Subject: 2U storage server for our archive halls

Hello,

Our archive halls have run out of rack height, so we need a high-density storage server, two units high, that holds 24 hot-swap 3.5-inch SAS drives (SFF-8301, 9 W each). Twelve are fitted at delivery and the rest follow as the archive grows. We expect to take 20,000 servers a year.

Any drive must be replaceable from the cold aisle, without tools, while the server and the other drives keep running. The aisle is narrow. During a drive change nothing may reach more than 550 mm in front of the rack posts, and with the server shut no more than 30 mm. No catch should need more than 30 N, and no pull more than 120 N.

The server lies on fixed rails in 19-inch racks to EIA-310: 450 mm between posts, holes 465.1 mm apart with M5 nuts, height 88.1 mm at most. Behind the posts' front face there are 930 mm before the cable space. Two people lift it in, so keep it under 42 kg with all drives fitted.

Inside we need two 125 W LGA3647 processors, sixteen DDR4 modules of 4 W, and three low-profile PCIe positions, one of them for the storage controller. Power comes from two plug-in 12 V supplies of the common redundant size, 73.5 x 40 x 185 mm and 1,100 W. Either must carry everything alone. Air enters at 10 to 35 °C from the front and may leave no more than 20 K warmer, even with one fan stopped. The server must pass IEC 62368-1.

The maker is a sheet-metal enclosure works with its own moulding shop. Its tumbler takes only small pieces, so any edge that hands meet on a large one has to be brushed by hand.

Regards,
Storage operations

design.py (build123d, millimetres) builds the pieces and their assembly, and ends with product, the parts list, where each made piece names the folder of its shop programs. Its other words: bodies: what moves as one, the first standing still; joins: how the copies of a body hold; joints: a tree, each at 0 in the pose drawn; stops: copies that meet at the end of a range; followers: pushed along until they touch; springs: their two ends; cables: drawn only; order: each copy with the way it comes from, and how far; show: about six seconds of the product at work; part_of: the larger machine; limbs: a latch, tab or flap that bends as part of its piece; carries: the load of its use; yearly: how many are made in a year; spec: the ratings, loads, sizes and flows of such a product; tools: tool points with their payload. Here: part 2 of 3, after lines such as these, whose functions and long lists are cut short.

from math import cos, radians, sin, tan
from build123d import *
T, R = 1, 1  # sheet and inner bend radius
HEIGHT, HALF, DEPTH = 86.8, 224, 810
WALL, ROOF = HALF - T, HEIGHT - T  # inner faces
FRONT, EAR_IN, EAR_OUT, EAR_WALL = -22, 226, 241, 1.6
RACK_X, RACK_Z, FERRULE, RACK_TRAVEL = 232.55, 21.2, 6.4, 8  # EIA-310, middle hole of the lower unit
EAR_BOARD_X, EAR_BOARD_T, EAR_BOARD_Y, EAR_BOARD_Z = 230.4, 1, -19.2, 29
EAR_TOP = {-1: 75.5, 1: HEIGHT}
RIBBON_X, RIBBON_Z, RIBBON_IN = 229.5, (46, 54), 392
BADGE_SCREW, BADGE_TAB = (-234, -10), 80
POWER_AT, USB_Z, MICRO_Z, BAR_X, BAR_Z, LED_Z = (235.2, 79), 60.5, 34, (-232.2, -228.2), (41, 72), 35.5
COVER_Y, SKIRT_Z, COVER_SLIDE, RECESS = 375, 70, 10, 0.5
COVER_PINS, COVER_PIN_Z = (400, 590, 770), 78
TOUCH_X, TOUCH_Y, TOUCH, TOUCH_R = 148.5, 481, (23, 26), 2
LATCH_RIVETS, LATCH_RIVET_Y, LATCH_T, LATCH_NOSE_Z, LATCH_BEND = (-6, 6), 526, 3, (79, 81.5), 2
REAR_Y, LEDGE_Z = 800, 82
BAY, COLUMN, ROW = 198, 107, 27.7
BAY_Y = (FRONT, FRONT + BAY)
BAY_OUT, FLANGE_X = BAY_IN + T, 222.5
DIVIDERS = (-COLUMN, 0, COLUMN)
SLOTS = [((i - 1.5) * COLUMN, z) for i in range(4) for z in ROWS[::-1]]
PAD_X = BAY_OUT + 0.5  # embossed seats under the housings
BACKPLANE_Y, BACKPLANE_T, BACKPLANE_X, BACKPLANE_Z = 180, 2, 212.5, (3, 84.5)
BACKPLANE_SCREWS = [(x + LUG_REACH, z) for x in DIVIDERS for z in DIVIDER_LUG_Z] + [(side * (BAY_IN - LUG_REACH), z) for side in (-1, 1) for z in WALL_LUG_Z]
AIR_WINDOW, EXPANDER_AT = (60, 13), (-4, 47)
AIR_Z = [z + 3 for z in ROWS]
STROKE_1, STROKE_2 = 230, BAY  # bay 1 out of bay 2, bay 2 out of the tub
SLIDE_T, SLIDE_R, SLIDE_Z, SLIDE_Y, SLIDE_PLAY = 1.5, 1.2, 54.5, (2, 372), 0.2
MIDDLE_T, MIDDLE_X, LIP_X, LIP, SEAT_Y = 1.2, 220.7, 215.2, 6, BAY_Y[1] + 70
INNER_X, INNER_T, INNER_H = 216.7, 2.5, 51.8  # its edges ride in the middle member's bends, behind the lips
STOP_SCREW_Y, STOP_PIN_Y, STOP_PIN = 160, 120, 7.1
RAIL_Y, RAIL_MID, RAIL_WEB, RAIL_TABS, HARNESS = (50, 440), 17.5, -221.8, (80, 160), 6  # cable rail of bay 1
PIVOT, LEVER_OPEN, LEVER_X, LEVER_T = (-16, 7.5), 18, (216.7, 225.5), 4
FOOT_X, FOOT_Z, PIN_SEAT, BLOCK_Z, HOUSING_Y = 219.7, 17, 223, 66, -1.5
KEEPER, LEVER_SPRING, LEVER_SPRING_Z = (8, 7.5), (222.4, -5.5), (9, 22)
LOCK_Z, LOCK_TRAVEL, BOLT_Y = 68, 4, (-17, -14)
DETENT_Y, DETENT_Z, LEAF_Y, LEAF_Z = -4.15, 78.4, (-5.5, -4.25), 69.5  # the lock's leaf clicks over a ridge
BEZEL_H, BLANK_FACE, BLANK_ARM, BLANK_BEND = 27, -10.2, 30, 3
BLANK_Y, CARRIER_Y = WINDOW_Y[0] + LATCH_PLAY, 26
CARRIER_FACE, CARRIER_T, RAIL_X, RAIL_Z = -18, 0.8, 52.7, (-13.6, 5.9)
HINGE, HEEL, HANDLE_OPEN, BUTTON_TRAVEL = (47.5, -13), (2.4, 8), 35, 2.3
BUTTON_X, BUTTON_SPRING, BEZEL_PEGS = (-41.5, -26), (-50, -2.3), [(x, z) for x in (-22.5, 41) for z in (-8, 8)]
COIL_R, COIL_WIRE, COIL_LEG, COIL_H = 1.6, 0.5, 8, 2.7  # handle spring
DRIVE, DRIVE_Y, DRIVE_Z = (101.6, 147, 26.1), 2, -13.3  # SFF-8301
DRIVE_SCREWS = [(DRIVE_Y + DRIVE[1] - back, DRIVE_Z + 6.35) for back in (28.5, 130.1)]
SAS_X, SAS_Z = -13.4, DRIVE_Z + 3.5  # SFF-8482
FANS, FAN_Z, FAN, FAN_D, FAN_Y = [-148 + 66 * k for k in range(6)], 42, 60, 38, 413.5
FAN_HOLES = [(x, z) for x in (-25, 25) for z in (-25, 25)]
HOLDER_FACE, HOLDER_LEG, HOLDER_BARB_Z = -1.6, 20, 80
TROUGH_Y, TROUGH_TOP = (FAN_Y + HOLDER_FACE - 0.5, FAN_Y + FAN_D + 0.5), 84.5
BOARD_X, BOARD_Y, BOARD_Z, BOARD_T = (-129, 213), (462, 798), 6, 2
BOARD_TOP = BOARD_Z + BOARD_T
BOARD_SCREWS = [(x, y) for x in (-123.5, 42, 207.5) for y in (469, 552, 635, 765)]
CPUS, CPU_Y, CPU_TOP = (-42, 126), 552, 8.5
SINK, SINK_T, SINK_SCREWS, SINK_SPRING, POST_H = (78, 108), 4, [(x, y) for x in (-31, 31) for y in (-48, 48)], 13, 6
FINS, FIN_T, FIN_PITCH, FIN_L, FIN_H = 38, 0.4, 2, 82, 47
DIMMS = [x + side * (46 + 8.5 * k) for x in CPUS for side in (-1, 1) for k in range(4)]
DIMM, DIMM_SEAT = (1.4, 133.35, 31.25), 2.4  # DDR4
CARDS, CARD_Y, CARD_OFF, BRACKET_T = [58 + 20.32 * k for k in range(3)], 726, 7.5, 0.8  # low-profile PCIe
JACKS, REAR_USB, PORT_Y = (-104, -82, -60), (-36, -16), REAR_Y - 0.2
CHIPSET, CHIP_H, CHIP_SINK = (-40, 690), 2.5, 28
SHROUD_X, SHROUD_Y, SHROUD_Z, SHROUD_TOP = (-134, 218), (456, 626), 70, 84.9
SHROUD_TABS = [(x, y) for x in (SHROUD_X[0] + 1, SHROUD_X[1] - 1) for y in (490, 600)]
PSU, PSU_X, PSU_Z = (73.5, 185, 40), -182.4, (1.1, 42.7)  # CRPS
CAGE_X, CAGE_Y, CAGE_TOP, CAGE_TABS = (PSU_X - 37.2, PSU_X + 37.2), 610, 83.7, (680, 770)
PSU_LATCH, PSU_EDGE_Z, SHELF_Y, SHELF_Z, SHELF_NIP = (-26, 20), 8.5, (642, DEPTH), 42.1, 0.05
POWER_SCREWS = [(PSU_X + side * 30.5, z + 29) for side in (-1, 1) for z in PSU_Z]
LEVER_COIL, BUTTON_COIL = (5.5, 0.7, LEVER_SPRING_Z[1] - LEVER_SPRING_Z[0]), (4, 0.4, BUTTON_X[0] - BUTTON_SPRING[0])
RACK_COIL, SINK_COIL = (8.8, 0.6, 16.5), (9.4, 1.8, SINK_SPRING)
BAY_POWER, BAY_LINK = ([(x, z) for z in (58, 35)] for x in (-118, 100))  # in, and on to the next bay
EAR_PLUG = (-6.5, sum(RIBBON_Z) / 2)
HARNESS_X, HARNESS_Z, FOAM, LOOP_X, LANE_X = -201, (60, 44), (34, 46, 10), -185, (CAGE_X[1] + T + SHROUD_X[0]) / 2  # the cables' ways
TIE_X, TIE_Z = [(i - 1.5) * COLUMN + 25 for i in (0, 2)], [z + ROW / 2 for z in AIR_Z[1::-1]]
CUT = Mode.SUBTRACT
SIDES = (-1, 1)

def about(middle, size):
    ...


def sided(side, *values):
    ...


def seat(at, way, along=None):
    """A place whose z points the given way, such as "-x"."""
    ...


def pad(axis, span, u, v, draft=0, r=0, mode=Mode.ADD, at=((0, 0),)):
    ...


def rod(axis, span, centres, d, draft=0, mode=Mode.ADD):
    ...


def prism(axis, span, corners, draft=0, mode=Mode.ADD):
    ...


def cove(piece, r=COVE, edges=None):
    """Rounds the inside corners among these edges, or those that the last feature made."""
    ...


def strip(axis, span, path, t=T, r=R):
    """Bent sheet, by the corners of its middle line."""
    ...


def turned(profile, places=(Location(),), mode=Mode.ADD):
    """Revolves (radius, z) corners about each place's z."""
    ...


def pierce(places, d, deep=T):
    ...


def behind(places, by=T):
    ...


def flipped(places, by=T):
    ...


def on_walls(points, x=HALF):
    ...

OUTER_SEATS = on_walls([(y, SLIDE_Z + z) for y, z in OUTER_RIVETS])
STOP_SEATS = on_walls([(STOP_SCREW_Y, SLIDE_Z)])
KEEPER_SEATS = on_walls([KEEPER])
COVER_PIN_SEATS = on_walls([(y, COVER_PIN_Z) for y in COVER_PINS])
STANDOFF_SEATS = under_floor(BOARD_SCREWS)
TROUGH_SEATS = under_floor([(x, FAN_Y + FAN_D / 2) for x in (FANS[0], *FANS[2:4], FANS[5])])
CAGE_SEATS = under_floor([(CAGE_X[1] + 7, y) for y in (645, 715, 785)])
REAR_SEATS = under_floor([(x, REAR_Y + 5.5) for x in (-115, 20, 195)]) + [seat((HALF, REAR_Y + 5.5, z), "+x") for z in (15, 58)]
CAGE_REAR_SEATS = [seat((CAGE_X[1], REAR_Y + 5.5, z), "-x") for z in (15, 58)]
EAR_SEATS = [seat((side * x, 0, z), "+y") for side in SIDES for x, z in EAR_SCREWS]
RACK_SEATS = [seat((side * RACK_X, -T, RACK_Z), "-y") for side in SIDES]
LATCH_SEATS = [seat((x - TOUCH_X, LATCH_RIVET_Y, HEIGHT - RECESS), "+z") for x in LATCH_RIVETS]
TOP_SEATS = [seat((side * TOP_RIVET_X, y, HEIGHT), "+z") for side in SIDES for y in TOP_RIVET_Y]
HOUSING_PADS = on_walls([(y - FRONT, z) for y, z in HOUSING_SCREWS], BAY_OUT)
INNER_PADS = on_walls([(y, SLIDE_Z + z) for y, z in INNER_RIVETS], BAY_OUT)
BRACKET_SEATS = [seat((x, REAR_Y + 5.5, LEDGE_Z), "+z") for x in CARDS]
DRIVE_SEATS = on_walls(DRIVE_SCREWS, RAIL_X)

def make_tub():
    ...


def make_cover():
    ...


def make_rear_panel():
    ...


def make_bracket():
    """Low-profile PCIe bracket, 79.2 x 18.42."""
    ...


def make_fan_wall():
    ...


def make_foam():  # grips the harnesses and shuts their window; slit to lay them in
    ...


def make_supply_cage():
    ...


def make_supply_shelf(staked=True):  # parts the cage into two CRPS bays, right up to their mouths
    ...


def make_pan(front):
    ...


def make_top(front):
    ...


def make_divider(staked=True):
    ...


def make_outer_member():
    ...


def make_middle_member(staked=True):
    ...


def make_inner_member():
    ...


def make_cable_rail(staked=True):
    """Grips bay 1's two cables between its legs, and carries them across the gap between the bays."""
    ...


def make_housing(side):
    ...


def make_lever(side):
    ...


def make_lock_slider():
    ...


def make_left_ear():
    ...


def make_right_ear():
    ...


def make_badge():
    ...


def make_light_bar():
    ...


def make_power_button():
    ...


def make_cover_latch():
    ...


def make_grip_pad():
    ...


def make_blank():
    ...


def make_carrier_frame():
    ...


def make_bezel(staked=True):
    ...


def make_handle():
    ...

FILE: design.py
def make_button():
    (left, right), shoulder = BUTTON_X, CARRIER_FACE + 2
    with BuildPart() as button:
        pad("y", (shoulder, -0.2), (left, -28.1), about(0, 20), 0.5)
        chamfer(button.edges().filter_by(Axis.Z).group_by(Axis.Y)[0].sort_by(Axis.X)[-1], 0.6)  # clears the bezel's round corner
        pad("y", (-0.2, shoulder + 1.6), (left + 1.7, -29.8), about(0, 16.6), 0.5, mode=CUT)
        prism("z", about(0, 15.4), [(left, shoulder), (left, CARRIER_FACE), (right - 2.2, CARRIER_FACE), (right, shoulder), (right, -14.2), (-29, -14.2), (-29, shoulder)])
        rod("y", (CARRIER_FACE, CARRIER_FACE + 1), [(left + 7, 0)], 8, 40, CUT)  # finger dish
    return button.part

def make_handle_spring():
    with BuildPart() as spring:
        rod("z", about(0, COIL_H), [(0, 0)], 2 * COIL_R + COIL_WIRE)
        rod("z", about(0, COIL_H), [(0, 0)], 2 * COIL_R - COIL_WIRE, mode=CUT)
        rod("x", (0.2, -COIL_LEG), [sided(side, COIL_R - 0.01, (COIL_H - COIL_WIRE) / 2 - 0.01) for side in SIDES], COIL_WIRE)
    return spring.part


def make_spring(outer, wire, length):
    with BuildPart() as spring:
        turned([(outer / 2 - wire, 0), (outer / 2, 0), (outer / 2, length), (outer / 2 - wire, length)])
    return spring.part


# ================================================================ cooling
def make_fan_holder():
    face, half, z = HOLDER_FACE, FAN / 2, HOLDER_BARB_Z - FAN_Z
    with BuildPart() as holder:
        pad("y", (face, FAN_D), about(0, FAN + 5.2), about(0, FAN + 5.2), 0.5, r=3.5)
        pad("y", (face, FAN_D), about(0, 2.2), (2 * T - FAN_Z, -half), 0.5, at=[(side * HOLDER_LEG, 0) for side in SIDES])
        cove(holder)
        prism("y", (face, face + 2), [(-27, half + 2), (-21, half + 2), (-21, z - 3.5), (10, z - 3.5), (10, z + 3.5), (-27, z + 3.5)])  # finger arm
        pad("y", (FAN_D, 0), about(0, FAN + 2), about(0, FAN + 2), 0.5, r=2, mode=CUT)
        cove(holder)
        rod("y", (0, face), [(0, 0)], FAN - 2, 1, CUT)
        rod("y", (0, 6), FAN_HOLES, 4.1, 1)
        prism("x", about(0, 8), [(face, z + 1), (face - 1.9, z + 1), (face - 1.9, z + 0.4), (face, z - 3)])
    return holder.part


def make_shroud():
    (left, right), (front, back), top, lean = SHROUD_X, SHROUD_Y, SHROUD_Z + 2, 4
    with BuildPart() as shroud:
        pad("z", (T, top), SHROUD_X, SHROUD_Y, 3)  # the mould shuts on its leaning ends
        pad("z", (T, SHROUD_Z), (left + 2, right - 2), (front - 1, back + 1), 3, mode=CUT)
        cove(shroud, 1)
        fillet(shroud.edges().filter_by(Axis.Y).group_by(Axis.Z)[-1], 3)
        pad("z", (top, SHROUD_TOP), (left + lean + 4, right - lean - 4), about(front + lean + 2, 2), 0.6)  # closes the way over it
        cove(shroud)
        for span in ((left + lean - 0.2, CPUS[0] - 41), (CPUS[0] + 41, CPUS[1] - 41), (CPUS[1] + 41, right - lean + 0.2)):  # baffles over the memory
            pad("z", (SHROUD_Z, 45), span, about(CPU_Y - 38, 2), 0.6)
            cove(shroud)
        pad("z", (top, SHROUD_TOP), about((left + right) / 2, 60), about(CPU_Y, 2), 0.6)  # grip
        cove(shroud)
        rod("z", (top, SHROUD_TOP), [((left + right) / 2, CPU_Y)], 4.4, 1)
        pad("z", (T, 0), about(0, 2), about(0, 8), at=SHROUD_TABS)
    return shroud.part


def make_sink_base():
    with BuildPart() as base:
        pad("z", (0, SINK_T), about(0, SINK[0]), about(0, SINK[1]), r=4)
        rod("z", (0, SINK_T), SINK_SCREWS, 5.5, mode=CUT)
    return base.part


def make_sink_fins():  # zipper fins, stacked along z
    length = (FINS - 1) * FIN_PITCH + FIN_T
    with BuildPart() as fins:
        pad("z", (0, length), about(0, FIN_L), (0, FIN_H))
        pad("x", about(0, FIN_L), (FIN_T, FIN_H - FIN_T), (FIN_T, FIN_PITCH), mode=CUT, at=[(0, k * FIN_PITCH) for k in range(FINS - 1)])
    return fins.part


def make_chip_sink():
    with BuildPart() as sink:
        pad("y", about(0, CHIP_SINK), about(0, CHIP_SINK), (0, 2.5))
        pad("y", about(0, CHIP_SINK), about(0, 1), (2, 10), at=[(4.5 * k, 0) for k in range(-3, 4)])
    return sink.part


# ================================================================ bare boards
def make_backplane():
    with BuildPart() as board:
        pad("z", (0, BACKPLANE_T), about(0, 2 * BACKPLANE_X), BACKPLANE_Z, r=1)
        pad("z", (0, BACKPLANE_T), about(0, AIR_WINDOW[0]), about(0, AIR_WINDOW[1]), r=2, mode=CUT, at=[(x, z) for x, _ in SLOTS[::3] for z in AIR_Z])
        rod("z", (0, BACKPLANE_T), BACKPLANE_SCREWS, 3.2, mode=CUT)
    return board.part


def make_system_board():
    with BuildPart() as board:
        pad("z", (0, BOARD_T), BOARD_X, BOARD_Y, r=2)
        rod("z", (0, BOARD_T), BOARD_SCREWS, 3.2, mode=CUT)
    return board.part


def make_power_board():
    with BuildPart() as board:
        pad("z", (0, BOARD_T), about(PSU_X, 73), (3, 82), r=1)
        pad("z", (0, BOARD_T), about(PSU_X, 46), (27, 39), r=2, mode=CUT, at=[(0, z - 1) for z in PSU_Z])
        rod("z", (0, BOARD_T), POWER_SCREWS, 3.2, mode=CUT)
    return board.part


def make_ear_board(side):
    with BuildPart() as board:
        pad("z", (0, EAR_BOARD_T), (EAR_BOARD_Y, -T - 0.3), (EAR_BOARD_Z - 0.6, EAR_TOP[side] - 1.9))
    return board.part


# ================================================================ bought parts
def make_rivet(grip, flat=False):
    head = [(0, RECESS), (2.6, RECESS), (2.6, 0), (1.5, 0)] if flat else [(0, 0), (2.54, 0), (1.5, -0.6)]
    with BuildPart() as rivet:
        turned([*head, (1.5, -grip), (2.3, -grip), (2.1, -grip - 0.5), (1.1, -grip - 0.5), (0.9, -grip + 0.6), (0, -grip + 0.6)])
    return rivet.part


def make_screw(d, length, head, high):
    """Cross-recessed; a head that is 0 high is countersunk at 120 degrees."""
    sunk = 0 if high else (head - d) / 2 / tan(radians(60))
    with BuildPart() as screw:
        turned([(0, high), (head / 2, high), *[(head / 2, 0)] * (high > 0), (d / 2, -sunk), (d / 2, 0.3 - length), (d / 2 - 0.3, -length), (0, -length)])
        cross(high, d)
    return screw.part


def cross(top, d):
    for u, v in ((d * 0.9, d * 0.2), (d * 0.2, d * 0.9)):
        pad("z", (top, top - d * 0.25), about(0, u), about(0, v), mode=CUT)


def make_standoff(length, thread=3, d=4.2):
    with BuildPart() as standoff:
        turned([(thread / 2, 0), (d / 2, 0), (d / 2, length), (thread / 2, length)])
    return standoff.part


def make_tie():
    """Round a cable and the backplane's web between two windows."""
    web, cable_r, strap = (ROW - AIR_WINDOW[1]) / 2, HARNESS / 2, 1.2
    with BuildPart() as tie:
        for more, mode in ((strap, Mode.ADD), (0, CUT)):
            half = [(web + more, BACKPLANE_T + more), (web + more, -more / 2), (cable_r + more / 2, -HARNESS - more)]
            prism("x", about(0, 3.6), half + [(-y, z) for y, z in half[::-1]], mode=mode)
        pad("x", about(0, 5), (web + 0.2, web + 4.8), (0, -6))
    return tie.part


def make_hinge_pin():
    with BuildPart() as pin:
        Cylinder(1, 26, align=(Align.CENTER, Align.CENTER, Align.MIN))
        chamfer(pin.edges().filter_by(GeomType.CIRCLE), 0.2)
        rod("z", (21, 24), [(0, 0)], 2.08)
    return pin.part


def make_lever_pin():
    with BuildPart() as pin:
        turned([(0, 2.4), (1.9, 1.9), (3.5, 0), (2, 0), (2, -6.8), (1.5, -8), (0, -8)])
    return pin.part


def make_ferrule():
    with BuildPart() as ferrule:
        turned([(2.6, -T), (FERRULE / 2 + 0.04, -T), (FERRULE / 2 + 0.04, 0), (3.7, 0), (3.7, RACK_COIL[2] - RACK_TRAVEL), (2.6, RACK_COIL[2] - RACK_TRAVEL)])
    return ferrule.part


def make_rack_screw():
    with BuildPart() as screw:
        turned([(0, 20.5), (4, 20.5), (4.6, 19.9), (4.6, RACK_COIL[2]), (2.5, RACK_COIL[2]), (2.5, 0), (2, -0.5), (0, -0.5)])
        cross(20.5, 6)
    return screw.part


def make_sink_screw():
    top = CPU_TOP + SINK_T + SINK_SPRING - POST_H
    with BuildPart() as screw:
        turned([(0, top + 3), (4.8, top + 3), (4.8, top), (2.5, top), (2.5, 0), (2, 0), (2, -5), (0, -5)])
        cross(top + 3, 5)
    return screw.part


def make_drive():
    w, l, h = DRIVE
    with BuildPart() as drive:
        pad("z", (DRIVE_Z, DRIVE_Z + h), about(0, w), (DRIVE_Y, DRIVE_Y + l), r=2)
        pad("y", (DRIVE_Y + l, DRIVE_Y + l - 5.2), about(SAS_X, 41.4), about(SAS_Z, 4.8), mode=CUT)
        pierce(on_walls(DRIVE_SCREWS, w / 2), 3.5, 5)
    return drive.part

def make_sas_socket():
    gap = BACKPLANE_Y - CARRIER_Y - DRIVE_Y - DRIVE[1]
    with BuildPart() as socket:
        pad("z", (0, gap), about(0, 44), about(0, 6.4))
        pad("z", (gap, gap + 5), about(0, 41), about(0, 4.4))
        chamfer(socket.edges().group_by(Axis.Z)[-1], 1.4)
    return socket.part


def make_fan_frame():
    with BuildPart() as frame:
        pad("y", (0, FAN_D), about(0, FAN), about(0, FAN), r=3)
        rod("y", (0, FAN_D), [(0, 0)], FAN - 3, mode=CUT)
        rod("y", (0, FAN_D), FAN_HOLES, 4.3, mode=CUT)
        rod("y", (FAN_D - 8, FAN_D), [(0, 0)], 26)
        for u, v in ((FAN - 2, 2), (2, FAN - 2)):
            pad("y", (FAN_D - 4, FAN_D), about(0, u), about(0, v))
    return frame.part


def make_fan_rotor():
    with BuildPart() as rotor:
        with PolarLocations(19.5, 7):
            with Locations(Rot(55, 0, 0)):
                Box(15, 24, 1)
        Cylinder(13, 28)
        fillet(rotor.edges().group_by(Axis.Z)[-1], 2)
    return rotor.part

def make_supply():
    w, l, h = PSU
    z, x = PSU_LATCH[1], w / 2
    with BuildPart() as supply:
        pad("y", (0, -l), about(0, w), (0, h))
        pad("y", (-l, -l - 7.5), about(0, 64), about(PSU_EDGE_Z, 1.6))  # card edge
        prism("y", (0, -18), [(9 + u, 20 + v) for u, v in ((0, -12.1), (11, -12.1), (16.3, -7), (16.3, 7), (11, 12.1), (0, 12.1))], mode=CUT)  # C14 inlet
        pad("y", (-18, -3), about(15, 4), about(20, 2), at=[(0, -7), (0, 7)])
        pad("y", (-18, -0.5), about(19, 4), about(20, 2))
        rod("y", (0, -3), [(-16, 20)], 36, mode=CUT)  # its fan's outlet
        pad("z", about(z, 12), (x - 5, x), (-60, 0), mode=CUT)
    return supply.part


def make_supply_handle():
    with BuildPart() as handle:
        strip("z", (1, 5), [(-32, 0), (-32, 24), (0, 24), (0, 0)], 4, 3)
    return handle.part


def make_supply_latch():
    (catch, z), x = PSU_LATCH, PSU[0] / 2
    with BuildPart() as latch:
        prism("z", about(z, 8), [(x - 0.8, -59.9), (x - 0.8, 16), (x, 16), (x, catch), (x + 1.6, catch), (x + 1.6, catch - 1), (x, catch - 6), (x, -59.9)])
    return latch.part


def make_supply_socket():
    with BuildPart() as socket:
        pad("z", (0, DEPTH - PSU[1] - CAGE_Y), about(0, 69), about(0, 9))
        pad("z", (15, 3.5), about(0, 64.6), about(0, 1.8), mode=CUT)
        pad("z", (15, 13.5), about(0, 67.6), about(0, 4.8), 45, mode=CUT)
    return socket.part


def make_cpu_socket():
    with BuildPart() as socket:
        pad("z", (0, 2), about(0, SINK[0]), about(0, SINK[1]), r=4)
        pad("z", (2, 5), about(0, 62), about(0, 82))
        pad("z", (5, 3), about(0, 56.7), about(0, 76.2), mode=CUT)
        rod("z", (2, POST_H), SINK_SCREWS, 8)
        rod("z", (0, POST_H), SINK_SCREWS, 4, mode=CUT)
    return socket.part


def make_cpu():
    with BuildPart() as cpu:
        pad("z", (3, 4.8), about(0, 56.5), about(0, 76))
        pad("z", (4.8, CPU_TOP), about(0, 50), about(0, 68), r=3)
    return cpu.part


def make_dimm_socket():
    end = DIMM[1] / 2 + 0.1
    with BuildPart() as socket:
        pad("z", (0, 6), about(0, 6.4), about(0, 142))
        pad("z", (DIMM_SEAT, 6), about(0, DIMM[0] + 0.1), (-end, end), mode=CUT)
        for side in SIDES:  # end latches
            prism("x", about(0, 4), [(side * y, z) for y, z in ((end, 6), (end, 17), (end - 0.7, 17), (end, 19), (end + 3, 22), (end + 4, 22), (end + 1.4, 16), (end + 1.4, 6))])
    return socket.part


def make_dimm():
    t, l, h = DIMM
    with BuildPart() as dimm:
        pad("x", about(0, t), about(0, l), (0, h))
        pad("x", about(0, t), about(0, 4), (14.5, 17.5), mode=CUT, at=[(side * l / 2, 0) for side in SIDES])
        pad("x", about(0, 3.6), about(0, 56), (7, 28), at=[(side * 33, 0) for side in SIDES])
    return dimm.part


def make_card_socket():
    with BuildPart() as socket:
        pad("z", (0, 11), about(0, 7.5), about(0, 56))
        pad("z", (3.5, 11), about(0, 1.7), about(0, 51.6), mode=CUT)
    return socket.part


def make_controller():
    low, card = BOARD_TOP + 3.5, about(CARD_OFF, 1.57)
    with BuildPart() as controller:
        add(make_bracket())
        pad("x", card, (REAR_Y - 0.8 - 167.65, REAR_Y - 0.8), (low + 8.3, low + 68.9))
        pad("x", card, about(CARD_Y, 51.3), (low, low + 9))
        pad("x", (card[0], -3), about(700, 50), (30, 70))  # its heat sink
        pad("x", (card[0], -3), (634, 652), (40, 66))  # SAS sockets
    return controller.part


def make_jack():  # RJ45
    with BuildPart() as jack:
        pad("y", (0, -21), about(0, 16), (0, 13.5))
        pad("y", (0, -8.8), about(0, 11.9), (4.6, 11.4), mode=CUT)
        pad("y", (0, -11), about(0, 6.3), (3, 11.4), mode=CUT)
        pad("y", (0, -11), about(0, 4.06), (1.2, 3), mode=CUT)
        pad("y", (-2.4, -11), about(0, 6.3), (1.2, 3), mode=CUT)
    return jack.part


def make_usb(w, h, lift, deep):
    """Its mouth at y = 0 looks to +y."""
    with BuildPart() as usb:
        pad("y", (0, -deep), about(0, w), (lift, lift + h), r=0.6)
        pad("y", (0, 1.5 - deep), about(0, w - 0.6), (lift + 0.3, lift + h - 0.3), r=0.3, mode=CUT)
        pad("y", (-0.6, 1 - deep), about(0, w - 2.2), (lift + h / 2, lift + h * 0.8))
        pad("z", (0, lift + 0.2), about(0, w - 2), (-deep, -3))
    return usb.part


def make_switch():
    with BuildPart() as switch:
        pad("y", (4.2, 8), about(0, 6.2), about(0, 6.2))
        pad("y", (4.2, 8), (EAR_BOARD_X + EAR_BOARD_T - POWER_AT[0], 0), about(0, 6.2))
        rod("y", (4.2, 5.5), [(0, 0)], 3.1, mode=CUT)
    return switch.part


def make_switch_stem():
    with BuildPart() as stem:
        rod("y", (1.2, 5.2), [(0, 0)], 3.04)
    return stem.part


def make_chip():
    with BuildPart() as chip:
        pad("z", (0, CHIP_H), about(0, 23), about(0, 23))
    return chip.part


# ================================================================ places
BAYS = [Pos(0, y, 0) for y in BAY_Y]
SLIDES = [Pos(0, 0, SLIDE_Z) * Rot(0, turn, 0) for turn in (180, 0)]
BLANKS = [BAYS[0] * Pos(x, BLANK_Y, z) for x, z in SLOTS]
CARRIERS = [BAYS[1] * Pos(x, CARRIER_Y, z) for x, z in SLOTS]
BACKPLANES = [bay * seat((0, BACKPLANE_Y + BACKPLANE_T, 0), "-y") for bay in BAYS]
EXPANDER = Pos(*EXPANDER_AT, 0) * Rot(180, 0, 0)
SOCKETS = [Pos(x, CPU_Y, BOARD_TOP) for x in CPUS]
SINK_SEATS = [place * Pos(x, y, CPU_TOP + SINK_T) for place in SOCKETS for x, y in SINK_SCREWS]
TIES = [BACKPLANES[k] * Pos(x, z, 0) for k in (0, 1) for z in TIE_Z[:k + 1] for x in TIE_X]
RIGHT_DECK = EAR_BOARD_X + EAR_BOARD_T
POWER = Pos(POWER_AT[0], FRONT + 0.2, POWER_AT[1])


if __name__ == "__main__":
    rivet, slide_rivet, latch_rivet = make_rivet(2 * T), make_rivet(T + SLIDE_T), make_rivet(T + LATCH_T, flat=True)
    wafer_screw, board_screw, drive_screw = make_screw(3, 4, 5.5, 0.8), make_screw(3, 5, 5.6, 2.4), make_screw(3.5, 4.3, 5.8, 1)
    long_screw, ear_screw, stop_screw = make_screw(3, 8, 5.5, 0.8), make_screw(3, 8, 5.08, 0), make_screw(4, 4.5, 6.08, 0)
    standoff, cover_pin, hinge_pin, lever_pin = make_standoff(6), make_standoff(3), make_hinge_pin(), make_lever_pin()
    outer, middle, inner = make_outer_member(), make_middle_member(), make_inner_member()
    inner_rivet, stop_pin, tie = make_rivet(T + INNER_T), make_standoff(4, 4, STOP_PIN), make_tie()
    divider, backplane, sas_socket, chip, chip_sink = make_divider(), make_backplane(), make_sas_socket(), make_chip(), make_chip_sink()
    blank, frame, bezel, handle, button, drive = make_blank(), make_carrier_frame(), make_bezel(), make_handle(), make_button(), make_drive()
    handle_spring, button_spring, lever_spring = make_handle_spring(), make_spring(*BUTTON_COIL), make_spring(*LEVER_COIL)
    rack_spring, sink_spring = make_spring(*RACK_COIL), make_spring(*SINK_COIL)
    ferrule, rack_screw, usb, jack, bracket = make_ferrule(), make_rack_screw(), make_usb(13.2, 5.8, 0.6, 14), make_jack(), make_bracket()
    holder, fan, rotor, supply, supply_socket = make_fan_holder(), make_fan_frame(), make_fan_rotor(), make_supply(), make_supply_socket()
    cpu_socket, cpu, base, fins, sink_screw = make_cpu_socket(), make_cpu(), make_sink_base(), make_sink_fins(), make_sink_screw()
    dimm_socket, dimm, card_socket, supply_latch, supply_handle = make_dimm_socket(), make_dimm(), make_card_socket(), make_supply_latch(), make_supply_handle()
    assembly = Compound(children=[
        Location() * make_tub(),  # Tub-1
        Location() * make_cover(),  # Cover-1
        Pos(-TOUCH_X, 0, 0) * make_cover_latch(),  # Cover latch-1
        *[place * latch_rivet for place in LATCH_SEATS],  # Latch rivet
        Pos(TOUCH_X, TOUCH_Y, HEIGHT - RECESS) * make_grip_pad(),  # Grip pad-1
        Location() * make_rear_panel(),  # Rear panel-1
        Location() * make_fan_wall(),  # Fan wall-1
        seat((HARNESS_X, TROUGH_Y[0], sum(HARNESS_Z) / 2), "+y") * make_foam(),  # Harness foam-1
        Location() * make_supply_cage(),  # Supply cage-1
        Location() * make_supply_shelf(),  # Supply shelf-1
        *[place * rivet for place in TROUGH_SEATS + CAGE_SEATS + REAR_SEATS + CAGE_REAR_SEATS],  # Chassis rivet
        *[place * standoff for place in flipped(STANDOFF_SEATS, 0)],  # Standoff
        *[place * standoff for place in flipped(KEEPER_SEATS, 0)],  # Keeper
        *[place * cover_pin for place in flipped(COVER_PIN_SEATS, 0)],  # Cover pin
        *[place * outer for place in SLIDES],  # Outer slide member
        *[place * middle for place in SLIDES],  # Middle slide member
        *[place * inner for place in SLIDES],  # Inner slide member
        *[place * slide_rivet for place in OUTER_SEATS],  # Slide rivet
        *[place * stop_screw for place in STOP_SEATS],  # Stop screw
        *[place * stop_pin for place in flipped(on_walls([(STOP_PIN_Y, SLIDE_Z)], MIDDLE_X), 0)],  # Stop pin
        Pos(0, 0, RAIL_MID) * make_cable_rail(),  # Cable rail-1
        BAYS[0] * make_pan(front=True),  # Front pan-1
        BAYS[1] * make_pan(front=False),  # Rear pan-1
        BAYS[0] * make_top(front=True),  # Front top-1
        BAYS[1] * make_top(front=False),  # Rear top-1
        *[bay * Pos(x, 0, 0) * divider for bay in BAYS for x in DIVIDERS],  # Divider
        *[bay * place * rivet for bay in BAYS for place in TOP_SEATS],  # Bay rivet
        *[place * backplane for place in BACKPLANES],  # Backplane
        *[place * Pos(x + SAS_X, z + SAS_Z, BACKPLANE_T) * sas_socket for place in BACKPLANES for x, z in SLOTS],  # SAS connector
        *[place * EXPANDER * chip for place in BACKPLANES],  # Expander
        *[place * EXPANDER * Pos(0, 0, CHIP_H) * chip_sink for place in BACKPLANES],  # Chip heat sink
        *[place * Pos(x, z, 0) * Rot(180, 0, 0) * board_screw for place in BACKPLANES for x, z in BACKPLANE_SCREWS],  # Backplane screw
        *[place * tie for place in TIES],  # Cable tie
        *[BAYS[0] * place * inner_rivet for place in behind(INNER_PADS, BAY_OUT - INNER_X - INNER_T)],  # Inner rivet
        Location() * make_housing(-1),  # Left housing-1
        Location() * make_housing(1),  # Right housing-1
        *[BAYS[0] * place * long_screw for place in flipped(HOUSING_PADS, T + BAY_OUT - PAD_X)],  # Housing screw
        Location() * make_lever(-1),  # Left lever-1
        Location() * make_lever(1),  # Right lever-1
        *[place * lever_pin for place in on_walls([PIVOT], PIN_SEAT + 0.1)],  # Lever pin
        *[Pos(side * LEVER_SPRING[0], LEVER_SPRING[1], LEVER_SPRING_Z[0]) * lever_spring for side in SIDES],  # Lever spring
        Location() * make_lock_slider(),  # Lock slider-1
        *[place * blank for place in BLANKS],  # Drive blank
        *[place * frame for place in CARRIERS],  # Carrier frame
        *[place * bezel for place in CARRIERS],  # Carrier bezel
        *[place * handle for place in CARRIERS],  # Carrier handle
        *[place * button for place in CARRIERS],  # Carrier button
        *[place * Pos(*HINGE, -13) * hinge_pin for place in CARRIERS],  # Hinge pin
        *[place * Pos(*HINGE, 0) * handle_spring for place in CARRIERS],  # Handle spring
        *[place * seat((*BUTTON_SPRING, 0), "+x") * button_spring for place in CARRIERS],  # Button spring
        *[place * drive for place in CARRIERS],  # Drive
        *[place * at * drive_screw for place in CARRIERS for at in behind(DRIVE_SEATS, RAIL_X - CARRIER_T - DRIVE[0] / 2)],  # Drive screw
        Location() * make_left_ear(),  # Left ear-1
        Location() * make_right_ear(),  # Right ear-1
        *[place * ear_screw for place in EAR_SEATS],  # Ear screw
        Location() * make_badge(),  # Badge-1
        Pos(*BADGE_SCREW, HEIGHT - 1) * long_screw,  # Badge screw-1
        Location() * make_light_bar(),  # Light bar-1
        seat((-RIGHT_DECK, 0, 0), "+x") * make_ear_board(-1),  # Status board-1
        seat((EAR_BOARD_X, 0, 0), "+x") * make_ear_board(1),  # Control board-1
        POWER * make_power_button(),  # Power button-1
        POWER * make_switch(),  # Power switch-1
        POWER * make_switch_stem(),  # Power switch stem-1
        seat((RIGHT_DECK, FRONT + 0.3, USB_Z), "+x", "z") * usb,  # USB socket-1
        *[Pos(x, PORT_Y, BOARD_TOP) * usb for x in REAR_USB],  # USB socket
        seat((RIGHT_DECK, FRONT + 0.3, MICRO_Z), "+x", "z") * make_usb(7.6, 2.6, 0.2, 7),  # Service socket-1
        *[place * ferrule for place in RACK_SEATS],  # Rack screw ferrule
        *[place * rack_screw for place in RACK_SEATS],  # Rack screw
        *[place * rack_spring for place in RACK_SEATS],  # Rack screw spring
        *[Pos(x, FAN_Y, FAN_Z) * holder for x in FANS],  # Fan holder
        *[Pos(x, FAN_Y, FAN_Z) * fan for x in FANS],  # Fan
        *[seat((x, FAN_Y + 15.7, FAN_Z), "-y") * rotor for x in FANS],  # Fan rotor
        Pos(0, 0, BOARD_Z) * make_system_board(),  # System board-1
        *[Pos(x, y, BOARD_TOP) * board_screw for x, y in BOARD_SCREWS],  # Board screw
        *[place * cpu_socket for place in SOCKETS],  # Processor socket
        *[place * cpu for place in SOCKETS],  # Processor
        *[place * Pos(0, 0, CPU_TOP) * base for place in SOCKETS],  # Heat sink base
        *[place * seat((-((FINS - 1) * FIN_PITCH + FIN_T) / 2, 0, CPU_TOP + SINK_T), "+x") * fins for place in SOCKETS],  # Heat sink fins
        *[place * sink_spring for place in SINK_SEATS],  # Heat sink spring
        *[place * Pos(x, y, POST_H) * sink_screw for place in SOCKETS for x, y in SINK_SCREWS],  # Heat sink screw
        *[Pos(x, CPU_Y, BOARD_TOP) * dimm_socket for x in DIMMS],  # Memory socket
        *[Pos(x, CPU_Y, BOARD_TOP + DIMM_SEAT) * dimm for x in DIMMS],  # Memory module
        Pos(*CHIPSET, BOARD_TOP) * chip,  # Chipset-1
        Pos(*CHIPSET, BOARD_TOP + CHIP_H) * chip_sink,  # Chip heat sink-3
        *[Pos(x + CARD_OFF, CARD_Y, BOARD_TOP) * card_socket for x in CARDS],  # Card socket
        Pos(CARDS[0], 0, 0) * make_controller(),  # Storage controller-1
        *[Pos(x, 0, 0) * bracket for x in CARDS[1:]],  # Slot cover
        *[place * Pos(0, 0, 0.8) * wafer_screw for place in BRACKET_SEATS],  # Bracket screw
        *[Pos(x, PORT_Y, BOARD_TOP) * jack for x in JACKS],  # Network jack
        Location() * make_shroud(),  # Air shroud-1
        seat((0, CAGE_Y, 0), "-y") * make_power_board(),  # Power board-1
        *[seat((x, CAGE_Y - BOARD_T, z), "-y") * board_screw for x, z in POWER_SCREWS],  # Power board screw
        *[seat((PSU_X, CAGE_Y, z + PSU_EDGE_Z), "+y") * supply_socket for z in PSU_Z],  # Supply connector
        *[Pos(PSU_X, DEPTH, z) * supply for z in PSU_Z],  # Power supply
        *[Pos(PSU_X, DEPTH, z) * supply_handle for z in PSU_Z],  # Supply handle
        *[Pos(PSU_X, DEPTH, z) * supply_latch for z in PSU_Z],  # Supply latch
    ])

# ================================================================ product
def some(piece, first, last=None):
    return [f"{piece}-{n}" for n in range(first, (last or first) + 1)]


def made(folder, material, finish, **more):
    return {"folder": folder, "material": material, "finish": finish, **more}


def bought(name, material, finish, grams, **more):
    return {"bought": name, "material": material, "finish": finish, "grams": grams, **more}


def screw(name, d, pitch, length, start=0, finish="zinc steel"):
    return {"bought": name, "material": "steel", "finish": finish, "threads": [{"male": True, "d": d, "pitch": pitch, "from": [0, 0, -start], "to": [0, 0, -length]}]}


def tapped(places, d, pitch, deep):
    return [{"male": False, "d": d, "pitch": pitch, "from": place.position, "to": (place * Pos(0, 0, -deep)).position} for place in places]


def put(copies, way=(0, 0, 1), travel=100):
    return {"put": [copies] if isinstance(copies, str) else copies, "from": way, "travel": travel}


def from_sides(piece, each, first=1):
    """The left copies come from the left, the right ones from the right."""
    return [put(some(piece, first + k * each, first + (k + 1) * each - 1), (side, 0, 0), 30) for k, side in enumerate(SIDES)]

def group(name, *steps):
    return {"group": name, "steps": [{"put": [steps[0]]}, *steps[1:]]}


def joint(name, kind, on, at, axis, reach, **more):
    return {"name": name, "type": kind, "on": on, "moves": name, "at": at, "axis": axis, **({"range": reach} if reach else {}), **more}


def stop(name, at, one, other):
    return {"joint": name, "at": at, "between": [one, other]}


def point(place, *at):
    return (place * Pos(*at)).position


UP, DOWN, AHEAD, BACK, LEFT, RIGHT = (0, 0, 1), (0, 0, -1), (0, -1, 0), (0, 1, 0), (-1, 0, 0), (1, 0, 0)
STEEL, PLASTIC, ZINC, BLACK, SILVER = "galvanised steel DX51D", "PC-ABS V0", "zinc steel", "#2b2c30 plastic", "#d8d8da paint"
SUPPLY = "CRPS power supply 100-240 V, 12 V 1100 W, self-cooled, with fuse, C14 inlet, handle and sprung latch"
HANDS = ("Left", "Right")
TWELVE = range(1, 13)
UNLATCHED = {"lock": LOCK_TRAVEL, "left lever": LEVER_OPEN, "right lever": LEVER_OPEN}
OPENED = {**UNLATCHED, "bay 2": STROKE_2, "bay 1": STROKE_1}


def cable(d, *runs):
    """Each run is a body and the (point, direction) pairs that are tied to it."""
    return {"d": d, "finish": "black rubber", "through": [[body, *pair] for body, *pairs in runs for pair in pairs]}


def to_plug(k, n, end):
    """From the left along backplane k and through a tie, to its power (n = 0) or data plug, inward (end = 0) or onward."""
    (x, z), y = (BAY_POWER, BAY_LINK)[n][end], BAY_Y[k] + BACKPLANE_Y + BACKPLANE_T + HARNESS / 2
    past = [(u, y + 8, z + (7, -7)[end]) for u in (TIE_X[0] - 5, 40)] * n
    return [*past, (TIE_X[n], y, TIE_Z[end]), (x - 6, y, z)]


def bay_to_bay(n):
    """A loop behind bay 2, then forward in the cable rail.

    The cables are flat and stand on edge; the loop's bend rolls forward by half of bay 1's stroke."""
    x, z, rear, bend = RAIL_WEB + (T + HARNESS) / 2, RAIL_MID + (0.5 - n) * HARNESS, BAY_Y[1] + BAY, BAY_Y[1] + BAY + STROKE_1 / 2 + 10
    loop = ((LOOP_X, rear + 10, z), BACK), ((LOOP_X, bend, z), BACK), (((x + LOOP_X) / 2, bend + (LOOP_X - x) / 2, z), LEFT), ((x, bend, z), AHEAD)
    rail = ((x, RAIL_Y[1], z), AHEAD), ((x, BAY_Y[1], z), AHEAD), ((x + 10, BAY_Y[1] - 9, z), RIGHT)
    return cable(HARNESS, ("bay 2", *[(at, LEFT) for at in to_plug(1, n, 1)[::-1]], *loop), ("bay 1", *rail, *[(at, RIGHT) for at in to_plug(0, n, 0)]))


def from_computer(n, *start):
    """Through the foam, then folded on the floor behind bay 2.

    The fold is 280 long, flat and on edge in a nylon chain, and opens as the bay is drawn."""
    z, low, near, far, left, tip = HARNESS_Z[n], T + (1.5 - n) * HARNESS + 0.5, TROUGH_Y[0] - 7, BAY_Y[1] + BAY + 4, -160, -20
    way = ((HARNESS_X, TROUGH_Y[1] + 15, z), AHEAD), ((HARNESS_X, TROUGH_Y[0] - 2, z), AHEAD), ((left, near, low), RIGHT), ((tip - 13, near, low), RIGHT)
    fold = ((tip, (near + far) / 2, low), AHEAD), ((tip - 13, far, low), LEFT), ((left + 10, far, low), LEFT), ((left - 12, far - 4, 35), UP)
    return cable(HARNESS, ("frame", *start, *way), ("bay 2", *fold, *[(at, RIGHT) for at in to_plug(1, n, 0)]))


def ear_ribbon(side, plug, lane):
    """Along the outside of the wall, then in behind the slide; 5.5 x 0.3 and taped over along the wall and at its slot, drawn round."""
    x, y, z = RIBBON_X, RIBBON_IN, EAR_PLUG[1]
    way = [(side * x, EAR_PLUG[0], z), (side * (EAR_IN + 1), -2.5, z), (side * (HALF + 0.5), 0, z), (side * (HALF + 0.5), 16, z), (side * (HALF + 0.5), y - 5, z), (side * (WALL - 1.2), y + 5, z), (side * (WALL - 1.2), BOARD_Y[0], z)]
    return cable(1, ("frame", *[(at, BACK) for at in [*way, (lane, 560, 11), (lane, 632, 11), (plug[0], plug[1] - 2, BOARD_TOP + 1)]]))


def bay_ties(k):
    return some("Cable tie", 2 * k + 1, 4 * k + 2)


def bay_copies(k):
    return [*some("Divider", 3 * k + 1, 3 * k + 3), *some("Bay rivet", 6 * k + 1, 6 * k + 6), f"Backplane-{k + 1}", *some("SAS connector", 12 * k + 1, 12 * k + 12),
            f"Expander-{k + 1}", f"Chip heat sink-{k + 1}", *some("Backplane screw", 10 * k + 1, 10 * k + 10), *bay_ties(k)]


def bay_steps(k, top):
    return [put(some("Divider", 3 * k + 1, 3 * k + 3)), put(top), put(some("Bay rivet", 6 * k + 1, 6 * k + 6)),
            group(f"backplane {k + 1}", f"Backplane-{k + 1}", put(some("SAS connector", 12 * k + 1, 12 * k + 12), AHEAD, 20), put(f"Expander-{k + 1}", BACK, 20), put(f"Chip heat sink-{k + 1}", BACK, 20)),
            put(f"@backplane {k + 1}", BACK, 40), put(some("Backplane screw", 10 * k + 1, 10 * k + 10), BACK, 40), {"put": bay_ties(k), "in_place": "tied"}]


def carrier_steps(n):
    return group(f"carrier {n}", f"Carrier bezel-{n}", {"put": [f"Carrier button-{n}"], "path": [[-2, 0, 0], [0, 30, 0]]}, put(f"Button spring-{n}", BACK, 30), put(f"Carrier frame-{n}", BACK, 30),
                 put(f"Handle spring-{n}", AHEAD, 30), {"put": [f"Carrier handle-{n}"], "from": AHEAD, "travel": 30, "aside": {f"Carrier button-{n}": [-2, 0, 0]}}, put(f"Hinge pin-{n}", UP, 40),
                 put(f"Drive-{n}", UP, 40), *from_sides("Drive screw", 2, 4 * n - 3))


product = {
    "name": "2U storage server with two sliding drive bays",
    "yearly": 20000,
    "part_of": "19-inch rack",
    "pieces": {
        **{name: made(name.lower().replace(" ", "_"), STEEL, ZINC) for name in (
            "Tub", "Cover", "Rear panel", "Fan wall", "Supply cage", "Slot cover", "Front pan", "Rear pan", "Front top", "Rear top", "Carrier frame")},
        "Divider": made("divider", STEEL, ZINC, set=True),
        "Supply shelf": made("supply_shelf", STEEL, ZINC, set=True),
        "Cable rail": made("cable_rail", STEEL, ZINC, set=True),
        "Harness foam": made("harness_foam", "foam HF-1", "black rubber"),
        "Outer slide member": made("outer_member", STEEL, ZINC),
        "Middle slide member": made("middle_member", STEEL, ZINC, set=True),
        "Inner slide member": made("inner_member", STEEL, ZINC),
        **{f"{hand} {piece}": made(f"{hand.lower()}_{piece}", "zinc", SILVER) for hand in HANDS for piece in ("housing", "lever")},
        "Carrier handle": made("carrier_handle", "zinc", "#3c3d42 paint"),
        **{name: made(name.lower().replace(" ", "_"), PLASTIC, BLACK) for name in ("Left ear", "Right ear", "Badge", "Power button", "Carrier button", "Fan holder", "Air shroud")},
        "Carrier bezel": made("carrier_bezel", PLASTIC, BLACK, set=True),
        "Drive blank": made("drive_blank", PLASTIC, "#3e3f44 plastic"),
        "Lock slider": made("lock_slider", "acetal (POM)", "#e8501e plastic"),
        "Light bar": made("light_bar", "PC V0", "#4a4f55 plastic"),
        "Cover latch": made("cover_latch", PLASTIC, "#7f9bd0 plastic"),
        "Grip pad": made("grip_pad", "PC", "#7f9bd0 plastic"),
        **{name: made(name.lower().replace(" ", "_"), "spring steel", "steel") for name in ("Lever spring", "Button spring", "Handle spring", "Rack screw spring", "Heat sink spring")},
        "Heat sink base": made("sink_base", "copper", "copper"),
        "Heat sink fins": made("sink_fins", "aluminium 1050-H14", "nickel"),
        "Chip heat sink": made("chip_sink", "aluminium 6063-T6", "aluminium"),
        **{name: made(name.lower().replace(" ", "_"), "FR4", "green") for name in ("Backplane", "System board", "Power board", "Status board", "Control board")},
        **{name: bought(f"semi-tubular rivet 3 x {grip + 2}, countersunk head, steel, grips {grip}", "steel", ZINC, 0.2, set=True)
           for name, grip in (("Chassis rivet", 2 * T), ("Bay rivet", 2 * T), ("Slide rivet", T + SLIDE_T), ("Inner rivet", T + INNER_T))},
        "Latch rivet": bought(f"semi-tubular rivet 3 x 6, flat head, steel, grips {T + LATCH_T}", "steel", ZINC, 0.3, set=True),
        "Standoff": {"bought": "STANDOFF M3x6"}, "Keeper": {"bought": "STANDOFF M3x6"}, "Cover pin": {"bought": "STANDOFF M3x3"}, "Stop pin": {"bought": "STANDOFF M4x4"},
        "Cable tie": bought("cable tie 3.6 x 140, nylon, 180 N", "pa66", BLACK, 0.4, flexible=True),
        "Hinge pin": bought("knurled pin 2 x 26, knurl 2.2 x 3, steel", "steel", ZINC, 0.65),
        "Lever pin": bought("grooved pin 4 x 8, round head, steel, ISO 8746", "mild steel", ZINC, 1.2),
        **{name: {"bought": "ISO7045 M3x5"} for name in ("Backplane screw", "Board screw", "Power board screw")},
        **{name: screw(f"wafer-head screw M3 x {length}, thread lock", 3, 0.5, length) for name, length in (("Bracket screw", 4), ("Housing screw", 8))},
        "Badge screw": screw("wafer-head screw M3 x 8, black", 3, 0.5, 8, finish="blackened steel"),
        "Ear screw": screw("countersunk thread-forming screw 3 x 8", 3, -1, 8, 0.6),
        "Stop screw": screw("thin countersunk screw M4 x 4.5, thread lock", 4, 0.7, 4.5, 0.6),
        "Drive screw": screw("wafer-head screw 6-32 UNC x 4.3, thread lock", 3.5, 0.794, 4.3),
        "Heat sink screw": screw("shoulder screw 5 x 19.5, M4", 4, 0.7, 5),
        "Rack screw": bought("captive panel screw M5", "steel", "blackened steel", 4.5),
        "Rack screw ferrule": bought("captive panel screw M5", "steel", "blackened steel", 1.9),
        "Drive": bought("3.5 in SAS hard drive 12 TB, 12 V and 5 V, 9 W", "aluminium", "aluminium", 680, threads=tapped(on_walls(DRIVE_SCREWS, DRIVE[0] / 2), 3.5, 0.794, 5)),
        "SAS connector": bought("SFF-8482 receptacle, vertical, blind-mate", "LCP", BLACK, 3),
        "Expander": bought("SAS expander chip 5 W", "epoxy", BLACK, 3),
        "Chipset": bought("platform controller chip 8 W", "epoxy", BLACK, 3),
        "Processor": bought("LGA3647 processor 125 W", "copper", "nickel", 110),
        "Processor socket": bought("LGA3647 socket with bolster plate", "steel", "steel", 120, threads=tapped([Pos(x, y, POST_H) for x, y in SINK_SCREWS], 4, 0.7, POST_H)),
        "Memory module": bought("DDR4 RDIMM 32 GB, 4 W", "FR4", "#1d5c38 plastic", 18),
        "Memory socket": bought("DDR4 DIMM socket, 288 contacts, with end latches", "PA6-GF30", BLACK, 8),
        "Card socket": bought("PCIe x8 socket", "PA6-GF30", BLACK, 6),
        "Storage controller": bought("low-profile SAS RAID card with bracket, 15 W", "FR4", "#1d5c38 plastic", 140),
        "Network jack": bought("RJ45 jack with magnetics", "steel", "nickel", 6),
        "USB socket": bought("USB-A socket, right angle", "steel", "nickel", 2),
        "Service socket": bought("micro-USB socket, right angle", "steel", "nickel", 0.3),
        "Power switch": bought("tactile switch 6 x 6, right angle, 1.6 N", "PA6", BLACK, 0.3),
        "Power switch stem": bought("tactile switch 6 x 6, right angle, 1.6 N", "PA6", BLACK, 0.1),
        "Fan": bought("fan 60 x 38 12 V 20 W 65 CFM 750 Pa", "PBT-GF30", BLACK, 80),
        "Fan rotor": bought("fan 60 x 38 12 V 20 W 65 CFM 750 Pa", "PBT-GF30", BLACK, 50),
        "Power supply": bought(SUPPLY, "steel", ZINC, 950),
        "Supply handle": bought(SUPPLY, "PA6", BLACK, 2),
        "Supply latch": bought(SUPPLY, "spring steel", "#e8501e plastic", 6, flexible=True),
        "Supply connector": bought("CRPS card-edge socket 2 x 25, vertical, 100 A", "LCP", BLACK, 12),
    },
    "bodies": {
        "frame": ["Tub-1"],
        "bay 2": ["Rear pan-1", "Rear top-1", *some("Middle slide member", 1, 2), *some("Stop pin", 1, 2), *bay_copies(1)],
        "bay 1": ["Front pan-1", "Front top-1", "Left housing-1", "Right housing-1", *some("Inner slide member", 1, 2), *some("Inner rivet", 1, 8), "Cable rail-1", *some("Housing screw", 1, 4), *some("Lever pin", 1, 2), *bay_copies(0)],
        "left lever": ["Left lever-1"], "right lever": ["Right lever-1"], "lock": ["Lock slider-1"],
        "cover": ["Cover-1", "Cover latch-1", *some("Latch rivet", 1, 2), "Grip pad-1"],
        "power button": ["Power button-1", "Power switch stem-1"],
        **{f"blank {n}": [f"Drive blank-{n}"] for n in TWELVE},
        **{f"carrier {n}": [f"Carrier frame-{n}", f"Carrier bezel-{n}", f"Hinge pin-{n}", f"Drive-{n}", *some("Drive screw", 4 * n - 3, 4 * n)] for n in TWELVE},
        **{f"{part} {n}": [f"Carrier {part}-{n}"] for n in TWELVE for part in ("handle", "button")},
        **{f"fan {n}": [f"Fan rotor-{n}"] for n in range(1, 7)},
        **{f"supply {n}": [f"Power supply-{n}", f"Supply handle-{n}"] for n in (1, 2)},
        **{f"supply latch {n}": [f"Supply latch-{n}"] for n in (1, 2)},
        **{f"rack screw {n}": [f"Rack screw-{n}"] for n in (1, 2)},
    },
    "joins": [
        *[[copy, "Tub-1", "press"] for copy in some("Standoff", 1, 12) + some("Keeper", 1, 2) + some("Cover pin", 1, 6) + some("Rack screw ferrule", 1, 2)],
        *[[f"Stop pin-{n}", f"Middle slide member-{n}", "press"] for n in (1, 2)],
        *[[copy, f"Backplane-{k + 1}", "tie"] for k in (0, 1) for copy in bay_ties(k)],
        ["Cable rail-1", "Front pan-1", "stake"], ["Harness foam-1", "Fan wall-1", "glue"],
        *[[f"Divider-{n}", f"{'Front' if n < 4 else 'Rear'} {sheet}-1", "stake"] for n in range(1, 7) for sheet in ("pan", "top")],
        *[[copy, "Rear pan-1", "stake"] for copy in some("Middle slide member", 1, 2)],
        *[[f"Lever pin-{n}", f"{hand} housing-1", "press"] for n, hand in enumerate(HANDS, 1)],
        ["Supply shelf-1", "Supply cage-1", "stake"], ["Grip pad-1", "Cover-1", "glue"], ["Power button-1", "Power switch stem-1", "press"],
        *[[f"Carrier bezel-{n}", f"Carrier frame-{n}", "stake"] for n in TWELVE],
        *[[f"Hinge pin-{n}", f"Carrier bezel-{n}", "press"] for n in TWELVE],
        *[[f"SAS connector-{n}", f"Backplane-{1 + (n > 12)}", "solder"] for n in range(1, 25)],
        *[[f"Expander-{n}", f"Backplane-{n}", "solder"] for n in (1, 2)],
        *[[f"Chip heat sink-{n}", chip, "glue"] for n, chip in enumerate(("Expander-1", "Expander-2", "Chipset-1"), 1)],
        *[[copy, "System board-1", "solder"] for copy in ["Chipset-1", *some("Processor socket", 1, 2), *some("Memory socket", 1, 16), *some("Card socket", 1, 3), *some("Network jack", 1, 3), *some("USB socket", 2, 3)]],
        *[[copy, "Control board-1", "solder"] for copy in ("USB socket-1", "Service socket-1", "Power switch-1")],
        *[[copy, "Power board-1", "solder"] for copy in some("Supply connector", 1, 2)],
        *[[f"Heat sink fins-{n}", f"Heat sink base-{n}", "solder"] for n in (1, 2)],
        *[[f"Memory module-{n}", f"Memory socket-{n}", "snap"] for n in range(1, 17)],
        *[[copy, "Fan wall-1", "snap"] for copy in some("Fan holder", 1, 6)],
        *[[f"{upper}-{n}", f"{lower}-{n}", "rests"] for n in (1, 2) for upper, lower in (("Heat sink base", "Processor"), ("Processor", "Processor socket"))],
        ["Air shroud-1", "Tub-1", "rests"],
    ],
    "joints": [
        joint("bay 2", "slide", "frame", (0, BAY_Y[1], SLIDE_Z), AHEAD, (0, STROKE_2), after=UNLATCHED),
        joint("bay 1", "slide", "bay 2", (0, 0, SLIDE_Z), AHEAD, (0, STROKE_1), after=UNLATCHED),
        joint("lock", "slide", "bay 1", (-PAD_X, -12, 74), UP, (0, LOCK_TRAVEL), holds_by=["Lock slider-1", "Left housing-1"]),
        joint("left lever", "hinge", "bay 1", (-221, *PIVOT), RIGHT, (0, LEVER_OPEN), after={"lock": LOCK_TRAVEL}),
        joint("right lever", "hinge", "bay 1", (221, *PIVOT), RIGHT, (0, LEVER_OPEN)),
        joint("cover", "slide", "frame", (0, 590, COVER_PIN_Z), BACK, (0, COVER_SLIDE), after={"cover latch": LATCH_BEND}, lifts_off=True),
        joint("power button", "slide", "frame", POWER.position, BACK, (0, 0.3)),
        *[joint(f"blank {n}", "slide", "bay 1", place.position, AHEAD, (0, 70), comes_out=True, after={f"catch {n}": BLANK_BEND}) for n, place in enumerate(BLANKS, 1)],
        *[joint(f"carrier {n}", "slide", "bay 2", place.position, AHEAD, (0, 170), comes_out=True, after={**OPENED, f"button {n}": BUTTON_TRAVEL, f"handle {n}": HANDLE_OPEN}) for n, place in enumerate(CARRIERS, 1)],
        *[joint(f"handle {n}", "hinge", f"carrier {n}", point(place, *HINGE, 0), UP, (0, HANDLE_OPEN), after={**OPENED, f"button {n}": BUTTON_TRAVEL}) for n, place in enumerate(CARRIERS, 1)],
        *[joint(f"button {n}", "slide", f"carrier {n}", point(place, BUTTON_X[0], -9, 0), LEFT, (0, BUTTON_TRAVEL)) for n, place in enumerate(CARRIERS, 1)],
        *[joint(f"fan {n}", "hinge", "frame", (x, FAN_Y, FAN_Z), BACK, None) for n, x in enumerate(FANS, 1)],
        *[joint(f"supply {n}", "slide", "frame", (PSU_X, DEPTH, z + 20), BACK, (0, 200), comes_out=True, after={f"supply latch {n}": 2.6}) for n, z in enumerate(PSU_Z, 1)],
        *[joint(f"supply latch {n}", "hinge", f"supply {n}", (PSU_X + 36, DEPTH - 59, z + 20), UP, (0, 2.6)) for n, z in enumerate(PSU_Z, 1)],
        *[joint(f"rack screw {n}", "slide", "frame", place.position, BACK, (0, RACK_TRAVEL), hosted=True) for n, place in enumerate(RACK_SEATS, 1)],  # it also turns, in the rack's nut
    ],
    "limbs": [
        *[{"name": f"catch {n}", "of": f"Drive blank-{n}", "box": [[27, -11, -9.9], [55, BLANK_ARM, 9.9]], "at": point(place, 49.8, BLANK_ARM, 0), "axis": DOWN, "range": [0, BLANK_BEND]} for n, place in enumerate(BLANKS, 1)],
        {"name": "cover latch", "of": "Cover latch-1", "box": [[-12, 440, 78], [12, LATCH_RIVET_Y - 6, 87]], "at": (-TOUCH_X, LATCH_RIVET_Y - 6, 84), "axis": RIGHT, "range": [0, LATCH_BEND]},
        {"name": "lock leaf", "of": "Lock slider-1", "box": [[-218, LEAF_Y[0] - 0.5, LEAF_Z], [-214, HOUSING_Y, HEIGHT]], "at": (-216, sum(LEAF_Y) / 2, LEAF_Z), "axis": RIGHT, "range": [0, 5.5]},
    ],
    "followers": [{"joint": "lock leaf", "between": ["Lock slider-1", "Left housing-1"], "toward": -1}],
    "stops": [
        *[stop("bay 2", at, "Middle slide member-1", "Stop screw-1") for at in (0, STROKE_2)],
        *[stop("bay 1", at, "Inner slide member-1", "Stop pin-1") for at in (0, STROKE_1)],
        *[stop(f"{hand.lower()} lever", at, f"{hand} lever-1", f"{hand} housing-1") for hand in HANDS for at in (0, LEVER_OPEN)],
        *[stop("lock", at, "Lock slider-1", "Left housing-1") for at in (0, LOCK_TRAVEL)],
        *[stop("cover", at, "Cover-1", "Cover pin-1") for at in (0, COVER_SLIDE)],
        *[stop(f"carrier {n}", 0, f"Drive-{n}", f"SAS connector-{12 + n}") for n in TWELVE],
        *[stop(f"handle {n}", HANDLE_OPEN, f"Carrier handle-{n}", f"Carrier bezel-{n}") for n in TWELVE],
    ],
